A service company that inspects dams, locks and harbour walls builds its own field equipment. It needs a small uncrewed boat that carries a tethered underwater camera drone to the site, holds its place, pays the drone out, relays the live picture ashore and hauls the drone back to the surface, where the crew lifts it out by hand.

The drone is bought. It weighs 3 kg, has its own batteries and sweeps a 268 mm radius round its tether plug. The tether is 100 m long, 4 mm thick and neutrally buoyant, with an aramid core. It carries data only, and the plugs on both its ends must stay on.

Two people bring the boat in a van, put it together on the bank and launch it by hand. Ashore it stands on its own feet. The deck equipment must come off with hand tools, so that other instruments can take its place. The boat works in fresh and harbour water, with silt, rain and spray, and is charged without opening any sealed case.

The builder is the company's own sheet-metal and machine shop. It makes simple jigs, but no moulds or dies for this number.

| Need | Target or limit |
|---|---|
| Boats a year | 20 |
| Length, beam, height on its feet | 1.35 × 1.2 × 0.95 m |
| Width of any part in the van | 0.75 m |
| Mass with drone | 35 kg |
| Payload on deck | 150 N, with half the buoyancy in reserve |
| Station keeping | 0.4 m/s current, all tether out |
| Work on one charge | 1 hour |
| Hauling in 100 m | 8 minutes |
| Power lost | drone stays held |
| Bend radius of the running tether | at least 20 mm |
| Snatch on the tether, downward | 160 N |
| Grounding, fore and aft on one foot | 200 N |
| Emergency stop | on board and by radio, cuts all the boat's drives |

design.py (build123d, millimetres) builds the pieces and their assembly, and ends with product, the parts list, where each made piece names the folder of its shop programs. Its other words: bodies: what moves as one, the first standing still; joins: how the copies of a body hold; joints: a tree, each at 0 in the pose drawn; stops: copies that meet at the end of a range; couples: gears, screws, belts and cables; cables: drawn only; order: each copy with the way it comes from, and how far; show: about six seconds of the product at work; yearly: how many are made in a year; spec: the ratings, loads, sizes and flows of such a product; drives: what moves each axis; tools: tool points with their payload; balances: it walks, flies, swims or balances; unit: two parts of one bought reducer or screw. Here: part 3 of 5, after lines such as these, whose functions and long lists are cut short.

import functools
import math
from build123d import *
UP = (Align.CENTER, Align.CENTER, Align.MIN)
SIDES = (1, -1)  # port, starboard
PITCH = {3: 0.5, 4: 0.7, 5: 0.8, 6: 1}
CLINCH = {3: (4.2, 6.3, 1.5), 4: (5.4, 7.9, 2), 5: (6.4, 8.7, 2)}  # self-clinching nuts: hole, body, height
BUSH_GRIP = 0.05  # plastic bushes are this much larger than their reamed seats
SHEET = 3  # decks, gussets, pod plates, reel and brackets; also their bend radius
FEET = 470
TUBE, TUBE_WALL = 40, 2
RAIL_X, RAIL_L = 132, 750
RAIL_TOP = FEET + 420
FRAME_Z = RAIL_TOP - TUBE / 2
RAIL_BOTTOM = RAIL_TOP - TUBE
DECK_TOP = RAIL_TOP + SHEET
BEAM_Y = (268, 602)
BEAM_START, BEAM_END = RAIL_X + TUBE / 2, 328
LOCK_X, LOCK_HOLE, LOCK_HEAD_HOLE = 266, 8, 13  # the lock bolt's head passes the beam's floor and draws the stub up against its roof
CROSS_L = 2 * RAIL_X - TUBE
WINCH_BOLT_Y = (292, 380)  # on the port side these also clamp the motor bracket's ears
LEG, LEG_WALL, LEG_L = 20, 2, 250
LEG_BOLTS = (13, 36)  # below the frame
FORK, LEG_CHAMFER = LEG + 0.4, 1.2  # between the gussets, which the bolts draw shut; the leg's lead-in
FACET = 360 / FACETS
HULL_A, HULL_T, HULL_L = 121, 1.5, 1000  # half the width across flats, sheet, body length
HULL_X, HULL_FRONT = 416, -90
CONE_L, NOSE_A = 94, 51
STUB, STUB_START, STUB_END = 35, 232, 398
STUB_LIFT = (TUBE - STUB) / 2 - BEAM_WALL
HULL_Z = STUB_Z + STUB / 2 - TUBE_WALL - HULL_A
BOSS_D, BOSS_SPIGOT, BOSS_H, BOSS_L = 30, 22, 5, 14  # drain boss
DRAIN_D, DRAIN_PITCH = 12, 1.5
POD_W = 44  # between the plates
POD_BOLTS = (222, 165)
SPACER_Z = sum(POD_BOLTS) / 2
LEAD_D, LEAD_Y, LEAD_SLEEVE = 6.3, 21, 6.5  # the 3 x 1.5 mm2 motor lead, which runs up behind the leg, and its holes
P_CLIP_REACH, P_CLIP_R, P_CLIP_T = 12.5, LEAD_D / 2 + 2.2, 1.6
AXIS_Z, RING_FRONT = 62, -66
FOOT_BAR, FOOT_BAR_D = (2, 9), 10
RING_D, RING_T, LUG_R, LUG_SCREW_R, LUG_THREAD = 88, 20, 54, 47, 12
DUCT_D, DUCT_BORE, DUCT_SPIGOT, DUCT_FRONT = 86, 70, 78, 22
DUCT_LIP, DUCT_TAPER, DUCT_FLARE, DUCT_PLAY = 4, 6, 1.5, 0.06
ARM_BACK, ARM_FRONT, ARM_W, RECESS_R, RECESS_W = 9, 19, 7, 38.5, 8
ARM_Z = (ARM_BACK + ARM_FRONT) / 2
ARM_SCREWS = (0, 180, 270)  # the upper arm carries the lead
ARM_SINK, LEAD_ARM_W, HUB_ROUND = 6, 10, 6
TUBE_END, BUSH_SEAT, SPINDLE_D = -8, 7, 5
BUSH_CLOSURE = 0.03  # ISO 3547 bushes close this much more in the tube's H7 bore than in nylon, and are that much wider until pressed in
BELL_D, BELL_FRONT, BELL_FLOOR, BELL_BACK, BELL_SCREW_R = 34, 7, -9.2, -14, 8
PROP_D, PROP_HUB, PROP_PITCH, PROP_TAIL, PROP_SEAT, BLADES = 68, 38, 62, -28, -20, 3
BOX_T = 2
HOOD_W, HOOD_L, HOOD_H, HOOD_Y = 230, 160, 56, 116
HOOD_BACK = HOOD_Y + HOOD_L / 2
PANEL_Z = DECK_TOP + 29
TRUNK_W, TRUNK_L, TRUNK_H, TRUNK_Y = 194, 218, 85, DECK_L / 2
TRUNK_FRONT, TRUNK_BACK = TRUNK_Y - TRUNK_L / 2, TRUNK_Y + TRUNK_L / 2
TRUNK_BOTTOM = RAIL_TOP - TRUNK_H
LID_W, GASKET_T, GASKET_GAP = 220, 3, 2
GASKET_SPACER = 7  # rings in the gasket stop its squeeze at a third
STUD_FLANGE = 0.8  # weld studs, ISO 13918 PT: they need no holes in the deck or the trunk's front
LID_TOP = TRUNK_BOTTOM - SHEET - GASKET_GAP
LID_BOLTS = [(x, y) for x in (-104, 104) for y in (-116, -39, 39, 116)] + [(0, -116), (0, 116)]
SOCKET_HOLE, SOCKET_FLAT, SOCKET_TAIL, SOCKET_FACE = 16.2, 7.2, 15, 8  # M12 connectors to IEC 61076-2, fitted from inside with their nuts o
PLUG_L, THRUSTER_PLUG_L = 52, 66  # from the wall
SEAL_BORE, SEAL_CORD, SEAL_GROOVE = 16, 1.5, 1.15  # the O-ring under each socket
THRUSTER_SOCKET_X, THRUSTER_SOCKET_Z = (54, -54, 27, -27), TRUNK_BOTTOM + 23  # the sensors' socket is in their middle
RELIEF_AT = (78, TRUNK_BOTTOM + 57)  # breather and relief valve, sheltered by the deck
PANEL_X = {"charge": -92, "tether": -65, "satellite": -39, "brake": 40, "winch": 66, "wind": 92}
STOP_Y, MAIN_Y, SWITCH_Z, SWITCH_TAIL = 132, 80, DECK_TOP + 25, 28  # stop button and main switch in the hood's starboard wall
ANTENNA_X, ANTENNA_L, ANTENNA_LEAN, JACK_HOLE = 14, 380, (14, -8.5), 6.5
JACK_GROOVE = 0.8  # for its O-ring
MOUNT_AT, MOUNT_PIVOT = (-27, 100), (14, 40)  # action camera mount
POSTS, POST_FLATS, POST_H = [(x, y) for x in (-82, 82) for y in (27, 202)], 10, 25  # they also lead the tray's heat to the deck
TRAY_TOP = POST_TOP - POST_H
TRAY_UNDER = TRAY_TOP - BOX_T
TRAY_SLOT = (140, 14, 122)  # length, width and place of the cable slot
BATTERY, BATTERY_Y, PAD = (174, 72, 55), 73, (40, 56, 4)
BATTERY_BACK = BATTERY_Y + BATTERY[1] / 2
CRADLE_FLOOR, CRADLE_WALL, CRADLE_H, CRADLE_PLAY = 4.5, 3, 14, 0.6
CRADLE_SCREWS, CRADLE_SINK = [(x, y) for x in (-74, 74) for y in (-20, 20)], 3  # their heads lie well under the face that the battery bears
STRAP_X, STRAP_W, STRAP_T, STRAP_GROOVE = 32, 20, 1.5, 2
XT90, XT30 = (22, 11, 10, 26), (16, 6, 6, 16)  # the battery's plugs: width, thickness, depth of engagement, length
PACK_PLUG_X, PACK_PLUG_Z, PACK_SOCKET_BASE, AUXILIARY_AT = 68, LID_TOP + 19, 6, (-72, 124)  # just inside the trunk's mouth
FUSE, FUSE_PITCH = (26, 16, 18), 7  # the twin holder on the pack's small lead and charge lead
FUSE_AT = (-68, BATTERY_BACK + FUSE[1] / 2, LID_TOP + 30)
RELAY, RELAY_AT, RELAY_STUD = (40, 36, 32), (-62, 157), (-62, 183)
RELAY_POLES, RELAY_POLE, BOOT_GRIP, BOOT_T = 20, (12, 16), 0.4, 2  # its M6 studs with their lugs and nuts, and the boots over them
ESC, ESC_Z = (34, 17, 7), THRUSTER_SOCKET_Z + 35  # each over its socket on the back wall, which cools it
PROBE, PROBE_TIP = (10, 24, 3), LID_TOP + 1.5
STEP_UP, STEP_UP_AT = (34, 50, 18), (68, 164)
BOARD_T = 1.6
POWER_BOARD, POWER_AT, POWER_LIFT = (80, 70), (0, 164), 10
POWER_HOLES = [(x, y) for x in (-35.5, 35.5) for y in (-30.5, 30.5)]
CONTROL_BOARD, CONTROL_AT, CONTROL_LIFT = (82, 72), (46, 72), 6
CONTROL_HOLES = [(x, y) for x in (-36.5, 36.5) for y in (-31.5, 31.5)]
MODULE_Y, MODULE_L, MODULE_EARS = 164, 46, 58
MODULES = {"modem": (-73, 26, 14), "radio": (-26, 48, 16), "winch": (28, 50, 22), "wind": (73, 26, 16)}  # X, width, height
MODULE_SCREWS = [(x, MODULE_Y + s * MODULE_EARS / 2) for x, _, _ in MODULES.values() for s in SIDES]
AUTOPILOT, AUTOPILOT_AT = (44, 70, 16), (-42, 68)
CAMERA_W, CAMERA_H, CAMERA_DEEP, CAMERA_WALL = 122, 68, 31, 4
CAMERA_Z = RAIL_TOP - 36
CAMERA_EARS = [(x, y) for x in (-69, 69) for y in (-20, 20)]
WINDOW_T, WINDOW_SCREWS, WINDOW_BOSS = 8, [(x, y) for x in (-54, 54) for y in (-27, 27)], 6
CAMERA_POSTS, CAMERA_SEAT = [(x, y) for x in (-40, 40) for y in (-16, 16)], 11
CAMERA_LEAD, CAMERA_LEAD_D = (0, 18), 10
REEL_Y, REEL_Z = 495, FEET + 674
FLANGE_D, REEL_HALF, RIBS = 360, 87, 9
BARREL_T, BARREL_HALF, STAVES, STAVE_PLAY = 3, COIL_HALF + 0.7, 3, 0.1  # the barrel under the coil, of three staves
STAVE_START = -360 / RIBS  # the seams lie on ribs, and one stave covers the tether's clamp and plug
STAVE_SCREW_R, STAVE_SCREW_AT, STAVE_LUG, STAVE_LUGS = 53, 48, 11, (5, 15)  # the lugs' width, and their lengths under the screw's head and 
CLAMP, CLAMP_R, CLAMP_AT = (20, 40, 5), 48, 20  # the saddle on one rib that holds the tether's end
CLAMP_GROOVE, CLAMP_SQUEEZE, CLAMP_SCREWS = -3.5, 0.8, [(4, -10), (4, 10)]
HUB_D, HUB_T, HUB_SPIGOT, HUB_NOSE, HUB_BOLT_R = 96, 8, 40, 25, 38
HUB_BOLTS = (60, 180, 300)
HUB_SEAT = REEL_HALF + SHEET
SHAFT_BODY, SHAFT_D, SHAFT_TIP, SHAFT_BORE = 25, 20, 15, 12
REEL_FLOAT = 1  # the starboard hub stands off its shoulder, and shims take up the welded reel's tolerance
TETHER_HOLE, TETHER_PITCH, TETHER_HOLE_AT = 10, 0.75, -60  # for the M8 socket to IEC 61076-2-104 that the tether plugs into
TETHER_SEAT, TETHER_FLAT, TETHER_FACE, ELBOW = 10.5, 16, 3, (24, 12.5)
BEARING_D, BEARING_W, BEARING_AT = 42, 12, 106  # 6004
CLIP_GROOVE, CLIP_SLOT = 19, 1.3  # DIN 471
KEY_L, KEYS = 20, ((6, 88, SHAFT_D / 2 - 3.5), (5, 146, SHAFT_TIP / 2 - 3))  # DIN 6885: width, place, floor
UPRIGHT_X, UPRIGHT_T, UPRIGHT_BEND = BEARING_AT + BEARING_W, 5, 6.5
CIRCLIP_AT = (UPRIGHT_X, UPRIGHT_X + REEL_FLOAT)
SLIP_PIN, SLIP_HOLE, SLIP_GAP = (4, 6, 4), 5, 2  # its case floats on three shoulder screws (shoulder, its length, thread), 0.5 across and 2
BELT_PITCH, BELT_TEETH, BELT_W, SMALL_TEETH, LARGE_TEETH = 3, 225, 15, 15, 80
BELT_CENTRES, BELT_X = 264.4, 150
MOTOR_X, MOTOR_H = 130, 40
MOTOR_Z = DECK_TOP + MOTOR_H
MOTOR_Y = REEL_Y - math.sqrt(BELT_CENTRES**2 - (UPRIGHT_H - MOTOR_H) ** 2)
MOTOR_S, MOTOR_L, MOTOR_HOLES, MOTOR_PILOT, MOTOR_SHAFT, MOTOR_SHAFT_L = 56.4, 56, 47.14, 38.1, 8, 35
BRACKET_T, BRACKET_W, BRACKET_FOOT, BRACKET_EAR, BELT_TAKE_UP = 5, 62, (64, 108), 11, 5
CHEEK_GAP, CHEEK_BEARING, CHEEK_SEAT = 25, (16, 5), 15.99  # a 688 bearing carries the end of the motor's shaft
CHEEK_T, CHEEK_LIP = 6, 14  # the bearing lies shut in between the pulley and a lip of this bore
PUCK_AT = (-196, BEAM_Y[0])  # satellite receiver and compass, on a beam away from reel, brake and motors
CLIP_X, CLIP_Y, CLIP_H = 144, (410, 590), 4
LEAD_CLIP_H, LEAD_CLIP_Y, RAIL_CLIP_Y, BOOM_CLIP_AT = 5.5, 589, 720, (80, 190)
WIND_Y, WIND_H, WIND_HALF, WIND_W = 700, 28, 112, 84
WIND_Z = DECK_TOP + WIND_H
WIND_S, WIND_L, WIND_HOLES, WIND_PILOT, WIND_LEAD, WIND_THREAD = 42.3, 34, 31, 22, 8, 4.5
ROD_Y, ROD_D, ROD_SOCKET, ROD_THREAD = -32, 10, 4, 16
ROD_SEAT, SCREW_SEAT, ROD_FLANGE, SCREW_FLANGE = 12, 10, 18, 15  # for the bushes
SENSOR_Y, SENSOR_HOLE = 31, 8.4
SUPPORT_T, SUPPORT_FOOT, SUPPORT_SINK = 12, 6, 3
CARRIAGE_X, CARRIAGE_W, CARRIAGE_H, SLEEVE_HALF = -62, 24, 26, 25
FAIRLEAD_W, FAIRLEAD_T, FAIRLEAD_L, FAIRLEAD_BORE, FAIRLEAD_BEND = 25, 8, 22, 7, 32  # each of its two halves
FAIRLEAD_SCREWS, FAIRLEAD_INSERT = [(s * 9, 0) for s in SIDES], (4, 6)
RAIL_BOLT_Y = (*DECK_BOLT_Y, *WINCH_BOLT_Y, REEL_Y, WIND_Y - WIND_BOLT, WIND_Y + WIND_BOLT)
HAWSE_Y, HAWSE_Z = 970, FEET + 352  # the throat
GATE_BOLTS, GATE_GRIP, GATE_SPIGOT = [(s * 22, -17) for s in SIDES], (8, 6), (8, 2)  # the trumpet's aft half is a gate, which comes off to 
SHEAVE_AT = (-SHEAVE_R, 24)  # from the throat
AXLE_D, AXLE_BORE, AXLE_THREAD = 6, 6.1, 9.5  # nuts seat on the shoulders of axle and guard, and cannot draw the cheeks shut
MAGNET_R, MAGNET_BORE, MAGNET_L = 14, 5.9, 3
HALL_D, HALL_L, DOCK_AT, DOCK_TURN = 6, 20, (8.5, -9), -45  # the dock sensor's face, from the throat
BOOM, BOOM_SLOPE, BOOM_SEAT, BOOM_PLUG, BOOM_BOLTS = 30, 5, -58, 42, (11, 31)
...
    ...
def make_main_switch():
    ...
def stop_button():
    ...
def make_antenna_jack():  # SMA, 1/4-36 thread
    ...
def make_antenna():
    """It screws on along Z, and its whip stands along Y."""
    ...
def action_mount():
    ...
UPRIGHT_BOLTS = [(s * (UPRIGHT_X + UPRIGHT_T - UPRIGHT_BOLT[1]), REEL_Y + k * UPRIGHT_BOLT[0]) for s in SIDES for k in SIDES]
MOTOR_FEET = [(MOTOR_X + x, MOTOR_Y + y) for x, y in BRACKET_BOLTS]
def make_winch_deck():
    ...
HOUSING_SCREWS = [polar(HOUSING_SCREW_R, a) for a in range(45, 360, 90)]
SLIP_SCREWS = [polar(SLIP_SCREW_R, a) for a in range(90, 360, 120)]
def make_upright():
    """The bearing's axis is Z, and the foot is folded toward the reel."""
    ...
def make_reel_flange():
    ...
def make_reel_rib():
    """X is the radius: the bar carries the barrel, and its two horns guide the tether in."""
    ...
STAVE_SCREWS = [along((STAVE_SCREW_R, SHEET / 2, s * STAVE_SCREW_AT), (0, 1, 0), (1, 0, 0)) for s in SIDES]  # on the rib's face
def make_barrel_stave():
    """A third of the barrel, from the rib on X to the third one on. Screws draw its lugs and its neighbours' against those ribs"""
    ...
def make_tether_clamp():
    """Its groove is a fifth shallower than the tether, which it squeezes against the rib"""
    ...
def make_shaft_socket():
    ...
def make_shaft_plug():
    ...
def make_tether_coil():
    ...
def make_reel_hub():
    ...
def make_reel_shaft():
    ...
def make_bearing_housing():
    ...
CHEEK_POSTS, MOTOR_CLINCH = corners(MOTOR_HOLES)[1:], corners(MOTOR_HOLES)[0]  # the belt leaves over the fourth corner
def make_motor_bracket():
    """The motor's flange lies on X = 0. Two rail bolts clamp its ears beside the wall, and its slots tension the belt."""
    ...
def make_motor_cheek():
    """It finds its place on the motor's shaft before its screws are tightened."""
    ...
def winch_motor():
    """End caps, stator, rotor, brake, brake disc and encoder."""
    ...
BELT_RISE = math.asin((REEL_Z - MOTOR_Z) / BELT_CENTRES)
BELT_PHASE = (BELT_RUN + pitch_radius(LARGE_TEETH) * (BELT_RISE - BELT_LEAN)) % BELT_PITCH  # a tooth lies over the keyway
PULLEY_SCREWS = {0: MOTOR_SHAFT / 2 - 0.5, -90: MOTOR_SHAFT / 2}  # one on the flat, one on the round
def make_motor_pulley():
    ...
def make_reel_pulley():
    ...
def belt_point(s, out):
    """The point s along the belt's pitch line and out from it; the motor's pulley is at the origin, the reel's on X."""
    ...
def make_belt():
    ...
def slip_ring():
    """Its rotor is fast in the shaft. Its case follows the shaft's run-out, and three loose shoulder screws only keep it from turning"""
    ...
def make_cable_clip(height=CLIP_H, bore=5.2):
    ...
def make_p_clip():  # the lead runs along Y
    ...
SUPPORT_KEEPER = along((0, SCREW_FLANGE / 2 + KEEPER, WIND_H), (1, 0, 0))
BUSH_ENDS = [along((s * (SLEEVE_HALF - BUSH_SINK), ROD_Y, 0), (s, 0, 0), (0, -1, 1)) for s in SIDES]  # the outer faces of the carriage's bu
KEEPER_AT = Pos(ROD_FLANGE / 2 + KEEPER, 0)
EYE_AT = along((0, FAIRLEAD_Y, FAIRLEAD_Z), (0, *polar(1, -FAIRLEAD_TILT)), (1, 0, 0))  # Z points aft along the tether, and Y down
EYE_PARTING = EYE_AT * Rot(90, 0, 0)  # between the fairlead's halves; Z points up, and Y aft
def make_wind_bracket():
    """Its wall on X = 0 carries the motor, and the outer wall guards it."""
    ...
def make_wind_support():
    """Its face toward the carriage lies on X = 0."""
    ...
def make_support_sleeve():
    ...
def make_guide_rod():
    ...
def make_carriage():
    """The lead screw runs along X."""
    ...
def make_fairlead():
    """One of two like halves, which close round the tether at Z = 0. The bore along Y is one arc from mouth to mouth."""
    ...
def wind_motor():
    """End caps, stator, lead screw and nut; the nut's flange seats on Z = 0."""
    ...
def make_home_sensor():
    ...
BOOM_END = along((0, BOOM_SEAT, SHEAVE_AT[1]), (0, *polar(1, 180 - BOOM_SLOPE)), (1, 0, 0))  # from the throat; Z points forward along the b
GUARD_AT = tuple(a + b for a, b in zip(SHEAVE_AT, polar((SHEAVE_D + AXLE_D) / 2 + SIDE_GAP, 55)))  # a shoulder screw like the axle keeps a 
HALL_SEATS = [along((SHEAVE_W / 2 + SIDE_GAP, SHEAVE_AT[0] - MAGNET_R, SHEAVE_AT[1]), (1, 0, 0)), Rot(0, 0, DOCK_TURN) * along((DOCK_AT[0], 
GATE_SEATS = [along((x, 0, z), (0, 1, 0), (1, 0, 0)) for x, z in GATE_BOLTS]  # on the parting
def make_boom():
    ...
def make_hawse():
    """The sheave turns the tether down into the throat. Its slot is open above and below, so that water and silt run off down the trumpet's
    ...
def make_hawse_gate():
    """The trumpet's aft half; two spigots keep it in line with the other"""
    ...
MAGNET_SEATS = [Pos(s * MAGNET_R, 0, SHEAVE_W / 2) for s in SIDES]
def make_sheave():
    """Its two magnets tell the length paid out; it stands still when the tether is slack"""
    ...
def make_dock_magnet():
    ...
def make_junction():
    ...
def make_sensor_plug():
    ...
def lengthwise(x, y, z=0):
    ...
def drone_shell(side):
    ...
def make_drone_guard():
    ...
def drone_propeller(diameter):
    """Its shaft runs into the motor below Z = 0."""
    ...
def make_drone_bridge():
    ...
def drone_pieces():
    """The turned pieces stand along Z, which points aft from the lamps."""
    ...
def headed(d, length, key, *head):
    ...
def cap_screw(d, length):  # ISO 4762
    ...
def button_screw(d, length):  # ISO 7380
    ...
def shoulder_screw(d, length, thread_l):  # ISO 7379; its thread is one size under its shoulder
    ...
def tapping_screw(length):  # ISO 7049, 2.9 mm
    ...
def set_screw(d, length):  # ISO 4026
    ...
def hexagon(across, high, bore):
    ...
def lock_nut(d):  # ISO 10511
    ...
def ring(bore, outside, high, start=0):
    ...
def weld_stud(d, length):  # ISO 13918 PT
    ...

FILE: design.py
WASHERS = {3: (3.2, 7, 0.5), 4: (4.3, 9, 0.8), 5: (5.3, 10, 1), 6: (6.4, 12, 1.6)}  # ISO 7089
WAVE_T = 0.5  # DIN 137, pressed flat

def flanged_bush(bore, seat, length, flange):
    inside, outside = bore / 2 + 0.03, (seat + BUSH_GRIP) / 2
    return round_piece((inside, 1 - length), (outside - 0.3, 1 - length), (outside, 1.5 - length), (outside, 0), (flange / 2, 0), (flange / 2, 1), (inside, 1))


def make_wing_nut():  # DIN 315
    with BuildPart() as nut:
        with BuildSketch(Plane.XZ):
            Polygon((3, 2), (14, 9), (9, 14), (3, 7), align=None)
            with Locations((10.5, 11.1)):
                Circle(4.5)
            mirror(about=Plane.YZ)
        extrude(amount=1.2, both=True)
        Cone(6, 4.8, 7.8, align=UP)
        Hole(3)
    return nut.part


def make_circlip(groove, thickness):  # DIN 471
    lug = groove / 2 + 1.4
    with BuildPart() as clip:
        with BuildSketch():
            with Locations((0, 0.5)):
                Circle(groove / 2 + 2.1)
            with Locations((-3.8, -lug), (3.8, -lug)):
                Circle(2)
                Circle(1, mode=Mode.SUBTRACT)
            Circle(groove / 2, mode=Mode.SUBTRACT)
            Rectangle(3.6, 20, align=(Align.CENTER, Align.MAX), mode=Mode.SUBTRACT)
        extrude(amount=thickness)
    return clip.part


def parallel_key(width):  # DIN 6885 A
    with BuildPart() as key:
        with BuildSketch():
            SlotOverall(KEY_L, width)
        extrude(amount=width)
    return key.part


def make_drain_plug():  # DIN 908
    return headed(DRAIN_D, 12, 6, (8.5, 0), (8.5, 2.5), (8, 3))


def make_duct_screw():  # countersunk, for plastics
    return round_piece((0, -14), (1, -14), (1.5, -13), (1.5, 1.5 - ARM_SINK / 2), (ARM_SINK / 2 - 0.1, -0.1), (0, -0.1))


def clinch_nut(d):
    shank, body, high = CLINCH[d]
    return round_piece((d / 2, -0.9), (shank / 2, -0.9), (shank / 2, 0), (body / 2, 0), (body / 2, high), (d / 2, high))


def sealed_outer_ring():  # the seals lie below the rings' faces
    return round_piece((13.8, 0.4), (17.5, 0.4), (17.5, 0), (BEARING_D / 2, 0), (BEARING_D / 2, BEARING_W), (17.5, BEARING_W), (17.5, BEARING_W - 0.4), (13.8, BEARING_W - 0.4))


# ---------------------------------------------------------------- places


def hung(x, y, down=0):
    """A place under the tray, with Z pointing down and Y aft."""
    return along((x, y, TRAY_UNDER - down), (0, 0, -1), (-1, 0, 0))


HULLS = [Pos(s * HULL_X, 0, HULL_Z) for s in SIDES]
SHELL_TURNS = [-3 * FACET - 90 * k for k in range(4)], [90 * k for k in range(4)]  # upper inner, lower inner, lower outer, upper outer
BOWS = [hull * along((0, HULL_FRONT, 0), (0, -1, 0), (1, 0, 0)) for hull in HULLS]
STERNS = [hull * along((0, HULL_FRONT + HULL_L, 0), (0, 1, 0), (1, 0, 0)) for hull in HULLS]
DRAINS = [stern * Pos(0, 0, CONE_L + HULL_T) for stern in STERNS]
STATIONS = [(s, y) for y in BEAM_Y for s in SIDES]  # port bow, starboard bow, port stern, starboard stern
OUTBOARD = [Pos(0, y, FRAME_Z) * Rot(0, 0, 90 - 90 * s) for s, y in STATIONS]
LEGS = [Pos(s * RAIL_X, y, RAIL_BOTTOM) for s, y in STATIONS]
PODS = [Pos(s * RAIL_X, y, FEET) * Rot(0, 0, 180 * BEAM_Y.index(y)) for s, y in STATIONS]
THRUSTERS = [pod * Pos(0, RING_FRONT, AXIS_Z) * Rot(90, 0, 0) for pod in PODS]
POD_FACE, COLLAR_Z = POD_W / 2 + SHEET, ARM_FRONT + 1.1
FORK_FACE = FORK / 2 + SHEET
P_CLIPS = [top * along((-s * P_CLIP_REACH, FORK_FACE, -LEG_BOLTS[1]), (0, 1, 0), (s, 0, 0)) for top, (s, _) in zip(LEGS, STATIONS)]
RAIL_BOLTS = [(s * RAIL_X, y) for y in RAIL_BOLT_Y for s in SIDES]
EAR_BOLTS, WIND_BRACKET_BOLTS, SUPPORT_BOLTS = [(RAIL_X, y) for y in WINCH_BOLT_Y], RAIL_BOLTS[-4::2], RAIL_BOLTS[-3::2]
DECK_BOLTS = [bolt for bolt in RAIL_BOLTS[:-4] if bolt not in EAR_BOLTS]
RAIL_WASHERS = [Pos(x, y, DECK_TOP + z) for bolts, z in ((DECK_BOLTS, 0), (EAR_BOLTS, BRACKET_T), (SUPPORT_BOLTS, SUPPORT_FOOT)) for x, y in bolts]
RAIL_NUTS = [washer * Pos(0, 0, WASHERS[6][2]) for washer in RAIL_WASHERS] + [Pos(x, y, DECK_TOP + SHEET) for x, y in WIND_BRACKET_BOLTS]

LID = Pos(0, TRUNK_Y, LID_TOP - SHEET)
POWER, CONTROL_Z = hung(*POWER_AT, STUD_FLANGE + POWER_LIFT), TRAY_TOP + CONTROL_LIFT
CRADLE = hung(0, BATTERY_Y)
PROBE_AT = along((0, BATTERY_BACK + CRADLE_PLAY + CRADLE_WALL, PROBE_TIP + PROBE[1] / 2), (0, 1, 0), (1, 0, 0))
PACK_PLUG = lengthwise(PACK_PLUG_X, BATTERY_BACK + PACK_SOCKET_BASE, PACK_PLUG_Z)
AUXILIARY_PLUG = along((*AUXILIARY_AT, PACK_PLUG_Z), (1, 0, 0), (0, 0, 1))
CONTROLLERS = [along((x, TRUNK_BACK - BOX_T, ESC_Z), (0, -1, 0), (0, 0, 1)) for x in THRUSTER_SOCKET_X]
CAMERA = along((0, TRUNK_FRONT, CAMERA_Z), (0, -1, 0), (1, 0, 0))
WINDOW_Z = CAMERA_DEEP + GASKET_GAP
THRUSTER_SOCKETS = [lengthwise(x, TRUNK_BACK, THRUSTER_SOCKET_Z) for x in THRUSTER_SOCKET_X]
PANEL = {name: lengthwise(x, HOOD_BACK, PANEL_Z) for name, x in PANEL_X.items()}
SENSOR_SOCKET, RELIEF = lengthwise(0, TRUNK_BACK, THRUSTER_SOCKET_Z), lengthwise(RELIEF_AT[0], TRUNK_BACK, RELIEF_AT[1])
SOCKETS = [*THRUSTER_SOCKETS, SENSOR_SOCKET, RELIEF, *PANEL.values()]
SWITCHES = STOP, MAIN = [along((-HOOD_W / 2, y, SWITCH_Z), (-1, 0, 0), (0, 1, 0)) for y in (STOP_Y, MAIN_Y)]
EAR_SEATS = [CAMERA * Pos(x, y, CAMERA_WALL) for x, y in CAMERA_EARS]
RELAY_SEAT = hung(*RELAY_STUD, 3)
RELAY_IN, RELAY_OUT = [(RELAY_AT[0], RELAY_AT[1] - s * RELAY_POLES / 2) for s in SIDES]
JACKS = [along((s * ANTENNA_X, HOOD_BACK - BOX_T, PANEL_Z), (0, 1, 0), (-1, 0, 0)) for s in SIDES]
INWARD = along((0, 0, -BOX_T), (0, 0, -1))  # from a wall's outer face to the nut behind it
MOUNT = Pos(*MOUNT_AT, DECK_TOP + HOOD_H)

REEL = along((0, REEL_Y, REEL_Z), (1, 0, 0), (0, 0, 1))
REEL_ENDS = [REEL, REEL * Rot(180, 0, 0)]
SADDLE = REEL * along((CLAMP_R, SHEET / 2, CLAMP_AT), (0, 1, 0), (1, 0, 0))
SHAFT_SOCKET = REEL * along((TETHER_SEAT + TETHER_FACE, 0, TETHER_HOLE_AT), (1, 0, 0), (0, 0, 1))
UPRIGHT_FACE = UPRIGHT_X + UPRIGHT_T
STAVE_PLACES = [REEL * Rot(0, 0, STAVE_START + k * 360 / STAVES) for k in range(STAVES)]
SLIP = along((-UPRIGHT_FACE - SLIP_GAP, REEL_Y, REEL_Z), (-1, 0, 0), (0, -1, 0))
MOTOR = along((MOTOR_X, MOTOR_Y, MOTOR_Z), (1, 0, 0), (0, 1, 0))
BELT = MOTOR * Pos(0, 0, BELT_X - MOTOR_X) * Rot(0, 0, math.degrees(BELT_RISE))
MOTOR_PULLEY = BELT * Rot(0, 0, math.degrees(math.atan2(*belt_point(BELT_PHASE + (BELT_TEETH - 3) * BELT_PITCH, 0)[::-1])))
ROTOR = MOTOR_PULLEY * Pos(0, 0, MOTOR_X - BELT_X)
CHEEK = MOTOR * Pos(0, 0, BRACKET_T + CHEEK_GAP)

HAWSE = Pos(0, HAWSE_Y, HAWSE_Z)
BOOM_AT = HAWSE * BOOM_END
SHEAVE = HAWSE * along((0, *SHEAVE_AT), (1, 0, 0), (0, 1, 0))
HAWSE_BOLTS, GUARD = [BOOM_AT * along((0, 0, z), (1, 0, 0)) for z in BOOM_BOLTS], HAWSE * along((0, *GUARD_AT), (1, 0, 0))
JUNCTION_AT = lengthwise(JUNCTION_X, BOOM_ROOT, FRAME_Z)
JUNCTION_PLUGS = [JUNCTION_AT * Pos(x, 0, JUNCTION[2]) for x in JUNCTION_PORTS]
DECK_CLIPS = [Pos(x, y, DECK_TOP) for x, y in ((CLIP_X, CLIP_Y[0]), (CLIP_X, CLIP_Y[1]), (-CLIP_X, CLIP_Y[0]))]
BOOM_CLIPS = [BOOM_AT * along((BOOM / 2, 0, z), (1, 0, 0), (0, 1, 0)) for z in BOOM_CLIP_AT]
RAIL_CLIP = along((CROSS_L / 2, RAIL_CLIP_Y, FRAME_Z), (-1, 0, 0), (0, 0, 1))
CROSS_CLIP, *LEAD_CLIPS = [along((x, LEAD_CLIP_Y, RAIL_BOTTOM), (0, 0, -1), (1, 0, 0)) for x in (0, *THRUSTER_SOCKET_X[2:])]

WIND_MOTOR = along((WIND_HALF + SHEET, WIND_Y, WIND_Z), (-1, 0, 0), (0, 1, 0))
CARRIAGE = Pos(CARRIAGE_X, WIND_Y, WIND_Z)
SUPPORT = Pos(-WIND_HALF, WIND_Y, DECK_TOP)
EYE, PARTING = CARRIAGE * EYE_AT, CARRIAGE * EYE_PARTING
WIND_NUT = CARRIAGE * along((-CARRIAGE_W / 2, 0, 0), (-1, 0, 0), (0, 1, 0))

DRONE = Pos(DRONE_AT) * Rot(0, 0, DRONE_HEADING) * Rot(DRONE_TRIM, DRONE_HEEL, 0)
DRONE_AXIS = DRONE * lengthwise(0, 0)
DRONE_SIDES = [DRONE * lengthwise(s * SIDE_X, 0) for s in SIDES]
DRONE_STERNS = [side * Pos(0, 0, GUARD_Y) for side in DRONE_SIDES]
DRONE_LIFTS = [DRONE * along((s * TUNNEL_X, TUNNEL_Y, BRIDGE_Z - LIFT_MOTOR_L), (0, 0, -1)) for s in SIDES]

if __name__ == "__main__":
    hull_shell, hull_cone, bow_cap, stern_cap, baffle, hull_stub = make_hull_shell(), make_hull_cone(), make_bow_cap(), make_stern_cap(), make_baffle(), make_hull_stub()
    drain_boss, drain_plug, wing_nut, stub_nose = make_drain_boss(), make_drain_plug(), make_wing_nut(), make_stub_nose()
    rail, cross_member, beam, gusset, leg = make_rail(), make_cross_member(), make_beam(), make_gusset(), make_leg()
    rail_sleeve, stub_sleeve, p_clip, lead_potting = make_rail_sleeve(), make_stub_sleeve(), make_p_clip(), make_lead_potting()
    pod_plate, pod_spacer, foot_bar, duct_ring, duct = make_pod_plate(), make_pod_spacer(), make_foot_bar(), make_duct_ring(), make_duct()
    thruster_base, bearing_tube, port_propeller, starboard_propeller = make_thruster_base(), make_bearing_tube(), make_port_propeller(), make_starboard_propeller()
    (stator_core, windings), (bell, flux_ring, magnets), collar, duct_screw = wound_stator(), magnet_rotor(), make_collar(), make_duct_screw()
    socket, plug, panel_nut, jack, antenna = make_socket(), make_plug(), hexagon(19, 2.8, 16), make_antenna_jack(), make_antenna()
    socket_seal, thruster_plug, support_sleeve = Torus((SEAL_BORE + SEAL_CORD) / 2, SEAL_CORD / 2), make_plug(THRUSTER_PLUG_L), make_support_sleeve()
    lead_clip, sensor_plug, outer_ring = make_cable_clip(LEAD_CLIP_H, LEAD_SLEEVE), make_sensor_plug(), sealed_outer_ring()
    (camera_card, camera_barrel, camera_lenses), (stop_body, stop_head), (mount, thumb_screw) = bow_camera(), stop_button(), action_mount()
    upright, reel_flange, reel_rib, reel_hub, bearing_housing = make_upright(), make_reel_flange(), make_reel_rib(), make_reel_hub(), make_bearing_housing()
    circlip, cable_clip, (slip_capsule, slip_rotor) = make_circlip(CLIP_GROOVE, 1.2), make_cable_clip(), slip_ring()
    (pack_socket, pack_plug), (auxiliary_socket, auxiliary_plug) = pack_connector(*XT90), pack_connector(*XT30, AUXILIARY_AT[1] - BATTERY_BACK)
    battery_strap, terminal_boot, barrel_stave, fairlead, dock_magnet = make_battery_strap(), make_terminal_boot(), make_barrel_stave(), make_fairlead(), make_dock_magnet()
    winch_caps, winch_stator, winch_rotor, brake, brake_disc, encoder = winch_motor()
    wind_caps, wind_stator, lead_screw, lead_nut = wind_motor()
    drone, drone_bridge, stern_propeller, lift_propeller = drone_pieces(), make_drone_bridge(), drone_propeller(46), drone_propeller(37)

    assembly = Compound(children=[
        *[Pos(s * RAIL_X, 0, FRAME_Z) * Rot(0, 90 - 90 * s, 0) * rail for s in SIDES],  # Rail
        *[Pos(x, y, FRAME_Z) * rail_sleeve for x, y in RAIL_BOLTS],  # Rail sleeve
        along((-RAIL_X, 0, FRAME_Z), (0, -1, 0), (1, 0, 0)) * make_rail_plug(),  # Rail plug
        *[Pos(0, y, FRAME_Z) * cross_member for y in BEAM_Y],  # Cross member
        *[out * Pos(BEAM_START, 0, 0) * beam for out in OUTBOARD],  # Beam
        *[top * along((0, k * FORK / 2, 0), (0, k, 0), (-k, 0, 0)) * gusset for top in LEGS for k in SIDES],  # Gusset
        BOOM_AT * make_boom(),  # Boom
        *[Pos(x, y, RAIL_BOTTOM) * Rot(180, 0, 0) * cap_screw(6, 55) for x, y in DECK_BOLTS + WIND_BRACKET_BOLTS],  # Deck bolt
        *[Pos(x, y, RAIL_BOTTOM) * Rot(180, 0, 0) * cap_screw(6, 60) for x, y in SUPPORT_BOLTS],  # Level wind bolt
        *[Pos(x, y, RAIL_BOTTOM) * Rot(180, 0, 0) * cap_screw(6, 60) for x, y in EAR_BOLTS],  # Bracket bolt
        *[place * ring(*WASHERS[6]) for place in RAIL_WASHERS],  # Rail washer
        *[place * lock_nut(6) for place in RAIL_NUTS],  # Rail nut

        *[hull * Pos(0, HULL_FRONT, 0) * Rot(0, turn, 0) * hull_shell for hull, turns in zip(HULLS, SHELL_TURNS) for turn in turns],  # Hull shell
        *[hull * lengthwise(0, y - HULL_T / 2) * baffle for hull in HULLS for y in BEAM_Y],  # Baffle
        *[end * Rot(0, 0, FACET / 2 + turn) * hull_cone for ends in zip(BOWS, STERNS) for end in ends for turn in (0, 180)],  # Hull cone
        *[bow * Pos(0, 0, CONE_L) * bow_cap for bow in BOWS],  # Bow cap
        *[stern * Pos(0, 0, CONE_L) * stern_cap for stern in STERNS],  # Stern cap
        *[drain * drain_boss for drain in DRAINS],  # Drain boss
        *[drain * Pos(0, 0, BOSS_H) * ring(12.2, 18, 1.5) for drain in DRAINS],  # Drain washer
        *[drain * Pos(0, 0, BOSS_H + 1.5) * drain_plug for drain in DRAINS],  # Drain plug
        *[out * Pos(STUB_START, 0, STUB_LIFT) * hull_stub for out in OUTBOARD],  # Hull stub
        *[out * Pos(LOCK_X, 0, STUB_LIFT) * stub_sleeve for out in OUTBOARD],  # Stub sleeve
        *[out * along((STUB_START, 0, STUB_LIFT), (-1, 0, 0), (0, 1, 0)) * stub_nose for out in OUTBOARD],  # Stub nose
        *[out * along((LOCK_X, 0, STUB_LIFT - STUB / 2), (0, 0, -1)) * cap_screw(6, 50) for out in OUTBOARD],  # Lock bolt
        *[out * Pos(LOCK_X, 0, TUBE / 2) * ring(*WASHERS[6][:2], WAVE_T) for out in OUTBOARD],  # Lock washer
        *[out * Pos(LOCK_X, 0, TUBE / 2 + WAVE_T) * wing_nut for out in OUTBOARD],  # Wing nut

        *[top * leg for top in LEGS],  # Leg
        *[top * along((0, FORK_FACE + under, -down), (0, 1, 0)) * cap_screw(6, 40) for top in LEGS for down, under in zip(LEG_BOLTS, (0, P_CLIP_T))],  # Leg bolt
        *[place * p_clip for place in P_CLIPS],  # Lead P-clip
        *[top * along((0, -FORK_FACE, -down), (0, -1, 0)) * lock_nut(6) for top in LEGS for down in LEG_BOLTS],  # Leg nut
        *[pod * Plane.YZ.offset(x).location * pod_plate for pod in PODS for x in (POD_W / 2, -POD_FACE)],  # Pod plate
        *[pod * along((k * LEG / 2, 0, SPACER_Z), (k, 0, 0), (0, aft, 0)) * pod_spacer for pod, aft in zip(PODS, (1, 1, -1, -1)) for k in SIDES],  # Pod spacer
        *[pod * along((0, *FOOT_BAR), (1, 0, 0)) * foot_bar for pod in PODS],  # Foot bar
        *[pod * along((s * POD_FACE, y, z), (s, 0, 0)) * button_screw(5, 12) for pod in PODS for s in SIDES for y, z in POD_SCREWS],  # Pod screw
        *[pod * along((POD_FACE, 0, z), (1, 0, 0)) * cap_screw(5, 60) for pod in PODS for z in POD_BOLTS],  # Pod bolt
        *[pod * along((-POD_FACE, 0, z), (-1, 0, 0)) * lock_nut(5) for pod in PODS for z in POD_BOLTS],  # Pod nut
        *[axis * duct_ring for axis in THRUSTERS],  # Duct ring
        *[axis * duct for axis in THRUSTERS],  # Duct
        *[axis * along((0, (DUCT_PLAY - DUCT_SPIGOT) / 2 - 12, -RING_T / 2), (0, -1, 0)) * set_screw(5, 12) for axis in THRUSTERS],  # Duct set screw
        *[axis * thruster_base for axis in THRUSTERS],  # Thruster base
        *[axis * bearing_tube for axis in THRUSTERS],  # Bearing tube
        *[axis * along((*polar(DUCT_D / 2, a), ARM_Z), (*polar(1, a), 0)) * duct_screw for axis in THRUSTERS for a in ARM_SCREWS],  # Duct screw
        *[axis * along((0, 0, z), (0, 0, z)) * flanged_bush(SPINDLE_D + BUSH_CLOSURE, BUSH_SEAT, 5, 11) for axis in THRUSTERS for z in (ARM_FRONT, TUBE_END)],  # Thruster bush
        *[axis * stator_core for axis in THRUSTERS],  # Thruster stator
        *[axis * windings for axis in THRUSTERS],  # Thruster windings
        *[axis * lead_potting for axis in THRUSTERS],  # Lead potting
        *[axis * bell for axis in THRUSTERS],  # Thruster rotor
        *[axis * flux_ring for axis in THRUSTERS],  # Thruster flux ring
        *[axis * magnets for axis in THRUSTERS],  # Thruster magnets
        *[axis * Pos(0, 0, COLLAR_Z) * collar for axis in THRUSTERS],  # Collar
        *[axis * along((SPINDLE_D / 2 + 3, 0, COLLAR_Z + 3), (1, 0, 0)) * set_screw(3, 3) for axis in THRUSTERS],  # Collar screw
        *[axis * port_propeller for axis in THRUSTERS[0::2]],  # Port propeller
        *[axis * starboard_propeller for axis in THRUSTERS[1::2]],  # Starboard propeller
        *[axis * along((s * BELL_SCREW_R, 0, PROP_SEAT), (0, 0, -1)) * cap_screw(3, 10) for axis in THRUSTERS for s in SIDES],  # Propeller screw

        Pos(0, 0, RAIL_TOP) * make_deck(),  # Deck
        Pos(0, HOOD_Y, DECK_TOP + HOOD_H) * Rot(180, 0, 0) * make_hood(),  # Hood
        along((0, TRUNK_FRONT, TRUNK_BOTTOM), (0, 1, 0), (-1, 0, 0)) * make_trunk_front(),  # Trunk front
        along((0, TRUNK_BACK, TRUNK_BOTTOM), (0, -1, 0), (1, 0, 0)) * make_trunk_back(),  # Trunk back
        Pos(0, TRUNK_Y, TRUNK_BOTTOM - SHEET) * make_trunk_flange(),  # Trunk flange
        *[Pos(x, TRUNK_Y + y, TRUNK_BOTTOM) * clinch_nut(4) for x, y in LID_BOLTS],  # Lid nut
        Pos(0, TRUNK_Y, LID_TOP) * make_lid_gasket(),  # Lid gasket
        *[LID * Pos(x, y, SHEET) * ring(WASHERS[4][0], GASKET_SPACER, GASKET_GAP) for x, y in LID_BOLTS],  # Gasket spacer
        LID * make_lid(),  # Lid
        *[LID * along((x, y, 0), (0, 0, -1)) * button_screw(4, 12) for x, y in LID_BOLTS],  # Lid screw
        Pos(0, BATTERY_Y, LID_TOP) * make_battery_pad(),  # Battery pad
        *[along((x, y, RAIL_TOP), (0, 0, -1)) * weld_stud(6, 10) for x, y in POSTS],  # Deck stud
        hung(*RELAY_STUD) * weld_stud(4, 12),  # Relay stud
        *[hung(x, y) * weld_stud(3, 6) for x, y in POWER_STUDS],  # Board stud
        CRADLE * make_battery_cradle(),  # Battery cradle
        *[Pos(x, y, TRAY_TOP) * clinch_nut(3) for x, y in CRADLE_NUTS],  # Cradle nut
        *[hung(x, y, CRADLE_FLOOR - CRADLE_SINK) * button_screw(3, 6) for x, y in CRADLE_NUTS],  # Cradle screw
        CRADLE * Pos(0, 0, CRADLE_FLOOR) * case(*BATTERY, 3),  # Battery
        *[CRADLE * Pos(s * STRAP_X, 0, 0) * battery_strap for s in SIDES],  # Battery strap
        Pos(*FUSE_AT) * case(*FUSE),  # Battery fuse
        PACK_PLUG * pack_socket,  # Battery socket
        PACK_PLUG * pack_plug,  # Battery plug
        AUXILIARY_PLUG * auxiliary_socket,  # Auxiliary socket
        AUXILIARY_PLUG * auxiliary_plug,  # Auxiliary plug
        hung(*RELAY_AT) * make_relay(),  # Relay
        RELAY_SEAT * ring(*WASHERS[4]),  # Relay washer
        RELAY_SEAT * Pos(0, 0, WASHERS[4][2]) * lock_nut(4),  # Relay nut
        *[hung(*pole, RELAY[2]) * terminal_boot for pole in (RELAY_IN, RELAY_OUT)],  # Terminal boot
        hung(*STEP_UP_AT) * case(*STEP_UP),  # Step-up converter
        *[place * case(*ESC) for place in CONTROLLERS],  # Speed controller
        PROBE_AT * case(*PROBE),  # Leak probe
        *[hung(x, y, STUD_FLANGE) * hexagon(5.5, POWER_LIFT, 3) for x, y in POWER_STUDS],  # Board pillar
        POWER * make_power_board(),  # Power board
        *[Pos(x, y, TRAY_TOP) * hexagon(POST_FLATS, POST_H, 6) for x, y in POSTS],  # Tray post
        Pos(0, 0, TRAY_UNDER) * make_tray(),  # Tray
        Pos(0, TRAY_SLOT[2], TRAY_UNDER) * make_slot_edging(),  # Slot edging
        *[hung(x, y) * button_screw(6, 12) for x, y in POSTS],  # Tray screw
        *[Pos(x, y, TRAY_UNDER) * ring(3, CLINCH[3][0], BOX_T + CONTROL_LIFT) for x, y in CONTROL_STUDS],  # Board standoff
        Pos(*CONTROL_AT, CONTROL_Z) * make_control_board(),  # Control board
        *[place * Pos(x, y, BOARD_T) * button_screw(3, 6) for place, holes in ((POWER, POWER_HOLES), (Pos(*CONTROL_AT, CONTROL_Z), CONTROL_HOLES)) for x, y in holes],  # Board screw
        *[hung(x, y) * clinch_nut(3) for x, y in MODULE_SCREWS],  # Module nut
        Pos(MODULES["modem"][0], MODULE_Y, TRAY_TOP) * module("modem"),  # Tether modem
        Pos(MODULES["radio"][0], MODULE_Y, TRAY_TOP) * module("radio"),  # Radio
        Pos(MODULES["winch"][0], MODULE_Y, TRAY_TOP) * module("winch"),  # Winch driver
        Pos(MODULES["wind"][0], MODULE_Y, TRAY_TOP) * module("wind"),  # Level wind driver
        *[Pos(x, y, TRAY_TOP + 2) * button_screw(3, 6) for x, y in MODULE_SCREWS],  # Module screw
        Pos(*AUTOPILOT_AT, TRAY_TOP) * case(*AUTOPILOT, 6),  # Autopilot
        *[place * socket for place in THRUSTER_SOCKETS],  # Thruster socket
        *[place * thruster_plug for place in THRUSTER_SOCKETS],  # Thruster plug
        SENSOR_SOCKET * socket,  # Sensor socket

        SENSOR_SOCKET * plug,  # Sensor plug
        RELIEF * make_relief_valve(),  # Relief valve
        PANEL["satellite"] * socket,  # Panel socket
        PANEL["satellite"] * plug,  # Panel plug
        PANEL["tether"] * socket,  # Tether socket
        PANEL["tether"] * plug,  # Tether plug
        PANEL["brake"] * socket,  # Brake socket
        PANEL["brake"] * plug,  # Brake plug
        PANEL["wind"] * socket,  # Level wind socket
        PANEL["wind"] * plug,  # Level wind plug
        PANEL["winch"] * socket,  # Winch socket
        PANEL["winch"] * plug,  # Winch plug
        PANEL["charge"] * socket,  # Charge socket
        PANEL["charge"] * make_charge_cap(),  # Charge cap
        MAIN * make_main_switch(),  # Main switch
        STOP * stop_body,  # Stop switch
        STOP * stop_head,  # Stop button
        *[place * Pos(0, 0, z) * socket_seal for places, z in ((SOCKETS, -BOX_T - SEAL_GROOVE / 2), (SWITCHES, SEAL_GROOVE / 2)) for place in places],  # Socket O-ring
        *[place * panel_nut for place in SOCKETS],  # Panel nut
        *[place * INWARD * panel_nut for place in SWITCHES],  # Switch nut
        *[place * jack for place in JACKS],  # Antenna jack
        *[place * Pos(0, 0, -JACK_GROOVE / 2) * Torus(3.5, 0.5) for place in JACKS],  # Jack O-ring
        *[place * Pos(0, 0, BOX_T) * hexagon(8, 2, 6.35) for place in JACKS],  # Jack nut
        *[place * Pos(0, 0, BOX_T + 2.5) * Rot(0, 0, lean) * antenna for place, lean in zip(JACKS, ANTENNA_LEAN)],  # Antenna
        MOUNT * mount,  # Camera mount
        MOUNT * thumb_screw,  # Thumb screw
        CAMERA * Pos(*CAMERA_LEAD, 0.75) * Torus(8, 1),  # Camera O-ring
        CAMERA * make_camera_housing(),  # Camera housing
        *[CAMERA * Pos(x, y) * weld_stud(4, 12) for x, y in CAMERA_EARS],  # Camera stud
        *[seat * ring(*WASHERS[4]) for seat in EAR_SEATS],  # Camera washer
        *[seat * Pos(0, 0, WASHERS[4][2]) * lock_nut(4) for seat in EAR_SEATS],  # Camera nut
        CAMERA * Pos(0, 0, CAMERA_SEAT) * camera_card,  # Camera
        CAMERA * Pos(0, 0, CAMERA_SEAT) * camera_barrel,  # Camera barrel
        CAMERA * Pos(0, 0, CAMERA_SEAT) * camera_lenses,  # Camera lenses
        *[CAMERA * Pos(x, y, CAMERA_SEAT + BOARD_T) * tapping_screw(9.5) for x, y in CAMERA_POSTS],  # Camera screw
        CAMERA * Pos(0, 0, CAMERA_DEEP) * make_window_gasket(),  # Window gasket
        CAMERA * Pos(0, 0, WINDOW_Z) * make_window(),  # Window
        *[CAMERA * Pos(x, y, WINDOW_Z + WINDOW_T) * tapping_screw(19) for x, y in WINDOW_SCREWS],  # Window screw

        Pos(0, 0, RAIL_TOP) * make_winch_deck(),  # Winch deck
        *[along((s * UPRIGHT_FACE, REEL_Y, REEL_Z), (-s, 0, 0), (0, -s, 0)) * upright for s in SIDES],  # Upright
        *[Pos(x, y, DECK_TOP + UPRIGHT_T) * clinch_nut(5) for x, y in UPRIGHT_BOLTS],  # Upright nut
        *[along((x, y, RAIL_TOP - WASHERS[5][2]), (0, 0, -1)) * cap_screw(5, 12) for x, y in UPRIGHT_BOLTS],  # Foot bolt
        *[along((x, y, RAIL_TOP), (0, 0, -1)) * cap_screw(5, 20) for x, y in MOTOR_FEET],  # Bracket screw
        *[Pos(x, y, z) * ring(*WASHERS[5]) for feet, z in ((UPRIGHT_BOLTS, RAIL_TOP - WASHERS[5][2]), (MOTOR_FEET, DECK_TOP + BRACKET_T)) for x, y in feet],  # Foot washer
        *[Pos(x, y, DECK_TOP + BRACKET_T + WASHERS[5][2]) * lock_nut(5) for x, y in MOTOR_FEET],  # Foot nut
        *[end * Pos(0, 0, UPRIGHT_X) * bearing_housing for end in REEL_ENDS],  # Bearing housing
        *[end * Pos(x, y, UPRIGHT_FACE) * cap_screw(4, 16) for end in REEL_ENDS for x, y in HOUSING_SCREWS],  # Housing screw
        *[end * Pos(0, 0, BEARING_AT) * outer_ring for end in REEL_ENDS],  # Bearing outer ring
        *[end * Pos(0, 0, BEARING_AT) * ring(SHAFT_D, 27, BEARING_W) for end in REEL_ENDS],  # Bearing inner ring
        REEL_ENDS[1] * Pos(0, 0, UPRIGHT_X) * ring(SHAFT_D + 0.1, 28, REEL_FLOAT),  # Reel shim
        *[end * Pos(0, 0, at + 0.05) * circlip for end, at in zip(REEL_ENDS, CIRCLIP_AT)],  # Circlip
        REEL * make_reel_shaft(),  # Reel shaft
        REEL * along((KEYS[0][2], 0, KEYS[0][1]), (1, 0, 0), (0, 0, 1)) * parallel_key(KEYS[0][0]),  # Hub key
        REEL * along((KEYS[1][2], 0, KEYS[1][1]), (1, 0, 0), (0, 0, 1)) * parallel_key(KEYS[1][0]),  # Pulley key
        *[end * Pos(0, 0, REEL_HALF) * reel_flange for end in REEL_ENDS],  # Reel flange
        *[REEL * Rot(0, 0, k * 360 / RIBS) * Plane.XZ.offset(-SHEET / 2).location * reel_rib for k in range(RIBS)],  # Reel rib
        *[end * Pos(0, 0, HUB_SEAT) * reel_hub for end in REEL_ENDS],  # Reel hub
        *[end * Pos(*polar(HUB_BOLT_R, a), HUB_SEAT + HUB_T) * button_screw(5, 16) for end in REEL_ENDS for a in HUB_BOLTS],  # Hub bolt
        *[end * along((*polar(HUB_BOLT_R, a), REEL_HALF), (0, 0, -1)) * clinch_nut(5) for end in REEL_ENDS for a in HUB_BOLTS],  # Hub nut
        SHAFT_SOCKET * make_shaft_socket(),  # Shaft socket
        SHAFT_SOCKET * make_shaft_plug(),  # Shaft plug
        SADDLE * make_tether_clamp(),  # Tether clamp
        *[SADDLE * Pos(x, y, CLAMP[2]) * button_screw(4, 16) for x, y in CLAMP_SCREWS],  # Clamp screw
        *[SADDLE * along((x, y, -SHEET), (0, 0, -1)) * lock_nut(4) for x, y in CLAMP_SCREWS],  # Clamp nut
        *[place * barrel_stave for place in STAVE_PLACES],  # Barrel stave
        *[place * seat * Pos(0, 0, STAVE_LUGS[0]) * tapping_screw(19) for place in STAVE_PLACES for seat in STAVE_SCREWS],  # Stave screw
        REEL * make_tether_coil(),  # Tether coil
        SLIP * slip_capsule,  # Slip ring
        SLIP * slip_rotor,  # Slip ring rotor
        *[SLIP * Pos(x, y, SLIP_PIN[1] - SLIP_GAP) * shoulder_screw(*SLIP_PIN) for x, y in SLIP_SCREWS],  # Slip ring screw
        REEL * Pos(0, 0, BELT_X) * make_reel_pulley(),  # Reel pulley
        REEL * along((-SHAFT_TIP / 2 - 8, 0, BELT_X - 13.2), (-1, 0, 0)) * set_screw(4, 8),  # Reel pulley screw
        Pos(MOTOR_X, MOTOR_Y, DECK_TOP) * make_motor_bracket(),  # Motor bracket
        MOTOR * winch_caps,  # Winch motor caps
        MOTOR * winch_stator,  # Winch stator
        ROTOR * winch_rotor,  # Winch rotor
        MOTOR * brake,  # Winch brake
        ROTOR * brake_disc,  # Winch brake disc
        MOTOR * encoder,  # Winch encoder
        *[MOTOR * along((x, y, -5), (0, 0, -1)) * cap_screw(5, 16) for x, y in corners(MOTOR_HOLES)],  # Motor bolt
        MOTOR * Pos(*MOTOR_CLINCH, BRACKET_T) * clinch_nut(5),  # Motor nut
        *[MOTOR * Pos(x, y, BRACKET_T) * hexagon(8, CHEEK_GAP, 5) for x, y in CHEEK_POSTS],  # Cheek post
        CHEEK * make_motor_cheek(),  # Motor cheek
        CHEEK * ring(11, *CHEEK_BEARING),  # Cheek bearing outer ring
        CHEEK * ring(MOTOR_SHAFT, 10.6, CHEEK_BEARING[1]),  # Cheek bearing inner ring
        *[CHEEK * Pos(x, y, CHEEK_T) * button_screw(5, 12) for x, y in CHEEK_POSTS],  # Cheek screw
        MOTOR_PULLEY * make_motor_pulley(),  # Motor pulley
        *[MOTOR_PULLEY * along((*polar(tip + 5, a), -12.5), (*polar(1, a), 0)) * set_screw(4, 5) for a, tip in PULLEY_SCREWS.items()],  # Motor pulley screw
        BELT * make_belt(),  # Belt
        Pos(*PUCK_AT, RAIL_TOP) * case(44, 44, 14, 10),  # Satellite receiver
        *[place * cable_clip for place in (*DECK_CLIPS, *BOOM_CLIPS, RAIL_CLIP, CROSS_CLIP)],  # Cable clip
        *[place * lead_clip for place in LEAD_CLIPS],  # Lead clip

        Pos(WIND_HALF, WIND_Y, DECK_TOP) * make_wind_bracket(),  # Level wind bracket
        SUPPORT * make_wind_support(),  # Level wind support
        *[Pos(x, y, DECK_TOP + SUPPORT_FOOT / 2) * support_sleeve for x, y in SUPPORT_BOLTS],  # Support sleeve
        WIND_MOTOR * wind_caps,  # Level wind motor caps
        WIND_MOTOR * wind_stator,  # Level wind stator
        WIND_MOTOR * lead_screw,  # Lead screw
        WIND_NUT * lead_nut,  # Lead nut
        *[WIND_MOTOR * Pos(x, y, SHEET) * cap_screw(3, 6) for x, y in corners(WIND_HOLES)],  # Level wind motor screw
        *[WIND_NUT * Pos(0, s * 8, 3.5) * tapping_screw(13) for s in SIDES],  # Lead nut screw
        SUPPORT * along((-1, 0, WIND_H), (1, 0, 0)) * flanged_bush(8, SCREW_SEAT, 10, SCREW_FLANGE),  # Lead screw bush
        along((-ROD_SOCKET / 2, WIND_Y + ROD_Y, WIND_Z), (1, 0, 0)) * make_guide_rod(),  # Guide rod
        *[along((s * (WIND_HALF + wall), WIND_Y + ROD_Y, WIND_Z), (s, 0, 0)) * button_screw(5, 16) for s, wall in zip(SIDES, (SHEET, SUPPORT_T - SUPPORT_SINK))],  # Rod screw
        CARRIAGE * make_carriage(),  # Carriage
        *[CARRIAGE * end * Pos(0, 0, -1) * flanged_bush(ROD_D, ROD_SEAT, 10, ROD_FLANGE) for end in BUSH_ENDS],  # Carriage bush
        *[place * tapping_screw(9.5) for place in (*[CARRIAGE * end * KEEPER_AT for end in BUSH_ENDS], SUPPORT * SUPPORT_KEEPER)],  # Keeper screw
        *[PARTING * Rot(0, turn, 0) * fairlead for turn in (180, 0)],  # Fairlead
        *[PARTING * Pos(x, y, -FAIRLEAD_T) * ring(3, *FAIRLEAD_INSERT, -FAIRLEAD_INSERT[1]) for x, y in FAIRLEAD_SCREWS],  # Fairlead insert
        *[PARTING * Pos(x, y, FAIRLEAD_T) * ring(*WASHERS[3]) for x, y in FAIRLEAD_SCREWS],  # Fairlead washer
        *[PARTING * Pos(x, y, FAIRLEAD_T + WASHERS[3][2]) * cap_screw(3, 25) for x, y in FAIRLEAD_SCREWS],  # Fairlead screw
        CARRIAGE * along((CARRIAGE_W / 2 - 3, SENSOR_Y, 0), (1, 0, 0)) * Cylinder(3, 3, align=UP),  # Home magnet
        along((WIND_HALF + SHEET, WIND_Y + SENSOR_Y, WIND_Z), (1, 0, 0), (0, 0, 1)) * make_home_sensor(),  # Home sensor
        along((WIND_HALF, WIND_Y + SENSOR_Y, WIND_Z), (-1, 0, 0), (0, 0, 1)) * hexagon(13, 4, 8),  # Sensor nut

        HAWSE * make_hawse(),  # Hawse
        *[place * Pos(0, 0, BOOM / 2) * cap_screw(5, 40) for place in HAWSE_BOLTS],  # Hawse bolt
        *[place * along((0, 0, -BOOM / 2), (0, 0, -1)) * lock_nut(5) for place in (*HAWSE_BOLTS, SHEAVE, GUARD)],  # Hawse nut
        HAWSE * make_hawse_gate(),  # Hawse gate
        *[HAWSE * seat * Pos(0, 0, GATE_GRIP[0]) * cap_screw(4, 20) for seat in GATE_SEATS],  # Gate bolt
        *[HAWSE * seat * Pos(0, 0, -GATE_GRIP[1]) * Rot(180, 0, 0) * lock_nut(4) for seat in GATE_SEATS],  # Gate nut
        SHEAVE * make_sheave(),  # Sheave
        *[SHEAVE * seat * Pos(0, 0, -MAGNET_L) * Cylinder(3, MAGNET_L, align=UP) for seat in MAGNET_SEATS],  # Sheave magnet
        SHEAVE * Pos(0, 0, BOOM / 2) * shoulder_screw(AXLE_D, BOOM, AXLE_THREAD),  # Sheave axle
        GUARD * Pos(0, 0, BOOM / 2) * shoulder_screw(AXLE_D, BOOM, AXLE_THREAD),  # Guard screw
        *[HAWSE * seat * Cylinder(HALL_D / 2, HALL_L, align=UP) for seat in HALL_SEATS],  # Hawse sensor
        JUNCTION_AT * make_junction(),  # Sensor junction
        *[place * sensor_plug for place in JUNCTION_PLUGS],  # Junction plug

        DRONE * drone_shell(1),  # Drone upper shell
        DRONE * drone_shell(-1),  # Drone lower shell
        DRONE * make_drone_guard(),  # Drone guard
        *[DRONE * along((x, y, -4), (0, 0, -1)) * cap_screw(3, 12) for x, y in DRONE_SCREWS],  # Drone screw
        DRONE * Pos(0, BALLAST_Y, BALLAST_SEAT) * drone["ballast"],  # Drone keel
        DRONE * Pos(0, FITTING_Y, 0) * drone["fitting"],  # Drone tether plug
        *[DRONE * Pos(0, FITTING_Y, FITTING_TOP) * Rot(0, 0, turn) * dock_magnet for turn in (0, 180)],  # Dock magnet
        DRONE * lengthwise(0, SKEG_Y, SKEG_Z) * drone["skeg"],  # Drone skeg
        DRONE_AXIS * drone["main tube"],  # Drone main tube
        DRONE_AXIS * drone["main end"],  # Drone main end
        DRONE_AXIS * drone["cap"],  # Drone camera cap
        DRONE_AXIS * drone["port"],  # Drone window
        DRONE_AXIS * drone["camera"],  # Drone camera
        DRONE_AXIS * drone["board"],  # Drone board
        *[side * drone["side tube"] for side in DRONE_SIDES],  # Drone side tube
        *[side * drone["side end"] for side in DRONE_SIDES],  # Drone side end
        *[side * drone["lamp cap"] for side in DRONE_SIDES],  # Drone lamp cap
        *[side * drone["lamp"] for side in DRONE_SIDES],  # Drone lamp
        *[side * drone["battery"] for side in DRONE_SIDES],  # Drone battery
        *[place * drone["stern motor"] for place in DRONE_STERNS],  # Drone stern motor
        *[place * stern_propeller for place in DRONE_STERNS],  # Drone stern propeller
        *[DRONE * Pos(s * TUNNEL_X, TUNNEL_Y, BRIDGE_Z) * drone_bridge for s in SIDES],  # Drone bridge
        *[place * drone["lift motor"] for place in DRONE_LIFTS],  # Drone lift motor
        *[place * lift_propeller for place in DRONE_LIFTS],  # Drone lift propeller
    ])


# ---------------------------------------------------------------- pieces

PLATE, EXTRUSION, BAR = "aluminium 5052-H32", "aluminium 6063-T6", "aluminium 6061-T6"
BRIGHT, RED, YELLOW, BLACK, STAINLESS = "aluminium", "#e3261a paint", "#f4e01e plastic", "black plastic", "stainless steel"
BLUE_ANODISED, BLACK_ANODISED = "blue anodised", "black anodised"


def made(material, finish, *names):
    return {name: {"folder": name.lower().replace(" ", "_"), "material": material, "finish": finish} for name in names}


def standard(size, *names):
    return {name: {"bought": size, "finish": STAINLESS} for name in names}


def bought(unit, material, finish, grams, *threads):
    return {"bought": unit, "material": material, "finish": finish, "grams": grams} | ({"threads": list(threads)} if threads else {})


def thread(male, d, start, end, pitch=None):
    """Its ends are points, or heights on the piece's Z axis."""
    start, end = [list(p) if isinstance(p, tuple) else [0, 0, p] for p in (start, end)]
    return {"male": male, "d": d, "pitch": pitch or PITCH[d], "from": start, "to": end}


OUTRUNNER = "flooded brushless outrunner motor 2812, 14.8 V 12 A, potted stator and bell with shaft, N42SH magnets"
STEPPER = "NEMA 23 stepper motor 1.26 N m 2.8 A, shaft 8 x 35 with an f7 end, IP65, with spring brake 2 N m 12 V and encoder on one lead"
SCREW_STEPPER = "NEMA 17 stepper motor 0.26 N m 1.3 A, IP65, with Tr8x8 lead screw and nut"
CAPSULE = "capsule slip ring 22 mm, 6 ways 2 A, IP65"
MUSHROOM = "emergency stop button 16 mm, IP67, latching, twist release, normally closed, 24 V 1 A"
TWIN_CAMERA = "twin-lens network camera module 14.8 V 2 W"
ACTION_MOUNT = "adhesive action camera mount with thumb screw"
ROV = "tethered underwater camera drone, 100 m, with four thrusters and its own protected 11.1 V lithium packs with thermistors"
SOCKET_THREADS = thread(True, 16, SOCKET_FACE, -BOX_T, 1.5), thread(False, 12, SOCKET_FACE, -1, 1)
PLUG_THREAD, SWITCH_THREAD, M8_THREAD = thread(True, 12, SOCKET_FACE, 0, 1), thread(True, 16, 0, -10, 1), thread(True, 8, 0, -6.5, 1)
CODINGS = {"Panel": "A-coded, 8 pins, 2 A", "Sensor": "A-coded, 5 pins, 4 A", "Tether": "D-coded, 4 pins, 4 A", "Brake": "Y-coded, 8 pins, 6 A",
           "Winch": "T-coded, 4 pins, 12 A", "Level wind": "B-coded, 5 pins, 4 A"}  # no plug fits the socket of another circuit

PIECES = {
    **made(EXTRUSION, BRIGHT, "Rail", "Cross member", "Beam", "Rail sleeve", "Stub sleeve", "Support sleeve", "Boom"),
    **made(PLATE, BRIGHT, "Gusset", "Pod plate", "Deck", "Hood", "Trunk front", "Trunk back", "Trunk flange", "Lid", "Tray",
           "Winch deck", "Upright", "Reel flange", "Reel rib", "Motor bracket", "Motor cheek", "Level wind bracket"),
    **made(PLATE, RED, "Hull shell", "Hull cone", "Bow cap", "Stern cap"),
    **made(PLATE, BRIGHT, "Baffle"),
    **made(EXTRUSION, RED, "Hull stub"),
    **made(BAR, RED, "Drain boss"),
    **made(BAR, BRIGHT, "Leg", "Foot bar", "Duct ring", "Bearing tube", "Reel shaft", "Tether clamp"),
    **made(BAR, BLUE_ANODISED, "Duct"),
    **made(BAR, BLACK_ANODISED, "Reel hub", "Bearing housing", "Guide rod"),
    **made("PA12", BLACK, "Pod spacer", "Thruster base", "Port propeller", "Starboard propeller", "Battery cradle", "Carriage", "Hawse", "Hawse gate", "Stub nose", "Barrel stave"),
    **made("PA12", "white paint", "Camera housing"),
    **made("PA12", "#1c2f66 plastic", "Level wind support"),
    **made("acetal (POM)", BLACK, "Fairlead", "Sheave"),
    **made("acrylic", "clear", "Window"),
    **made("foam", "black rubber", "Lid gasket", "Window gasket", "Battery pad"),  # closed-cell EPDM
    **made("FR4", "green plastic", "Power board", "Control board"),

    # All A4 stainless. Under water they bear on clear-anodised aluminium, and go in with barrier paste.
    # Screws and set screws without a lock nut are set with thread locker, which seals the thread and has no join of its own
    **standard("ISO4762 M6x55", "Deck bolt"),
    **standard("ISO4762 M6x50", "Lock bolt"),
    **standard("ISO4762 M6x60", "Level wind bolt", "Bracket bolt"),
    **standard("ISO4762 M6x40", "Leg bolt"),
    **standard("ISO4762 M5x60", "Pod bolt"),
    **standard("ISO4762 M5x40", "Hawse bolt"),
    **standard("ISO4762 M5x20", "Bracket screw"),
    **standard("ISO4762 M5x16", "Motor bolt"),
    **standard("ISO4762 M5x12", "Foot bolt"),
    **standard("ISO4762 M4x20", "Gate bolt"),
    **standard("ISO4762 M4x16", "Housing screw"),
    **standard("ISO4762 M3x25", "Fairlead screw"),
    **standard("ISO4762 M3x10", "Propeller screw"),
    **standard("ISO4762 M3x6", "Level wind motor screw"),
    **standard("ISO7380 M6x12", "Tray screw"),
    **standard("ISO7380 M5x16", "Rod screw", "Hub bolt"),
    **standard("ISO7380 M5x12", "Pod screw", "Cheek screw"),
    **standard("ISO7380 M4x16", "Clamp screw"),
    **standard("ISO7380 M4x12", "Lid screw"),
    **standard("ISO7380 M3x6", "Board screw", "Module screw", "Cradle screw"),
    **standard("ISO4026 M5x12", "Duct set screw"),
    **standard("ISO4026 M4x8", "Reel pulley screw"),
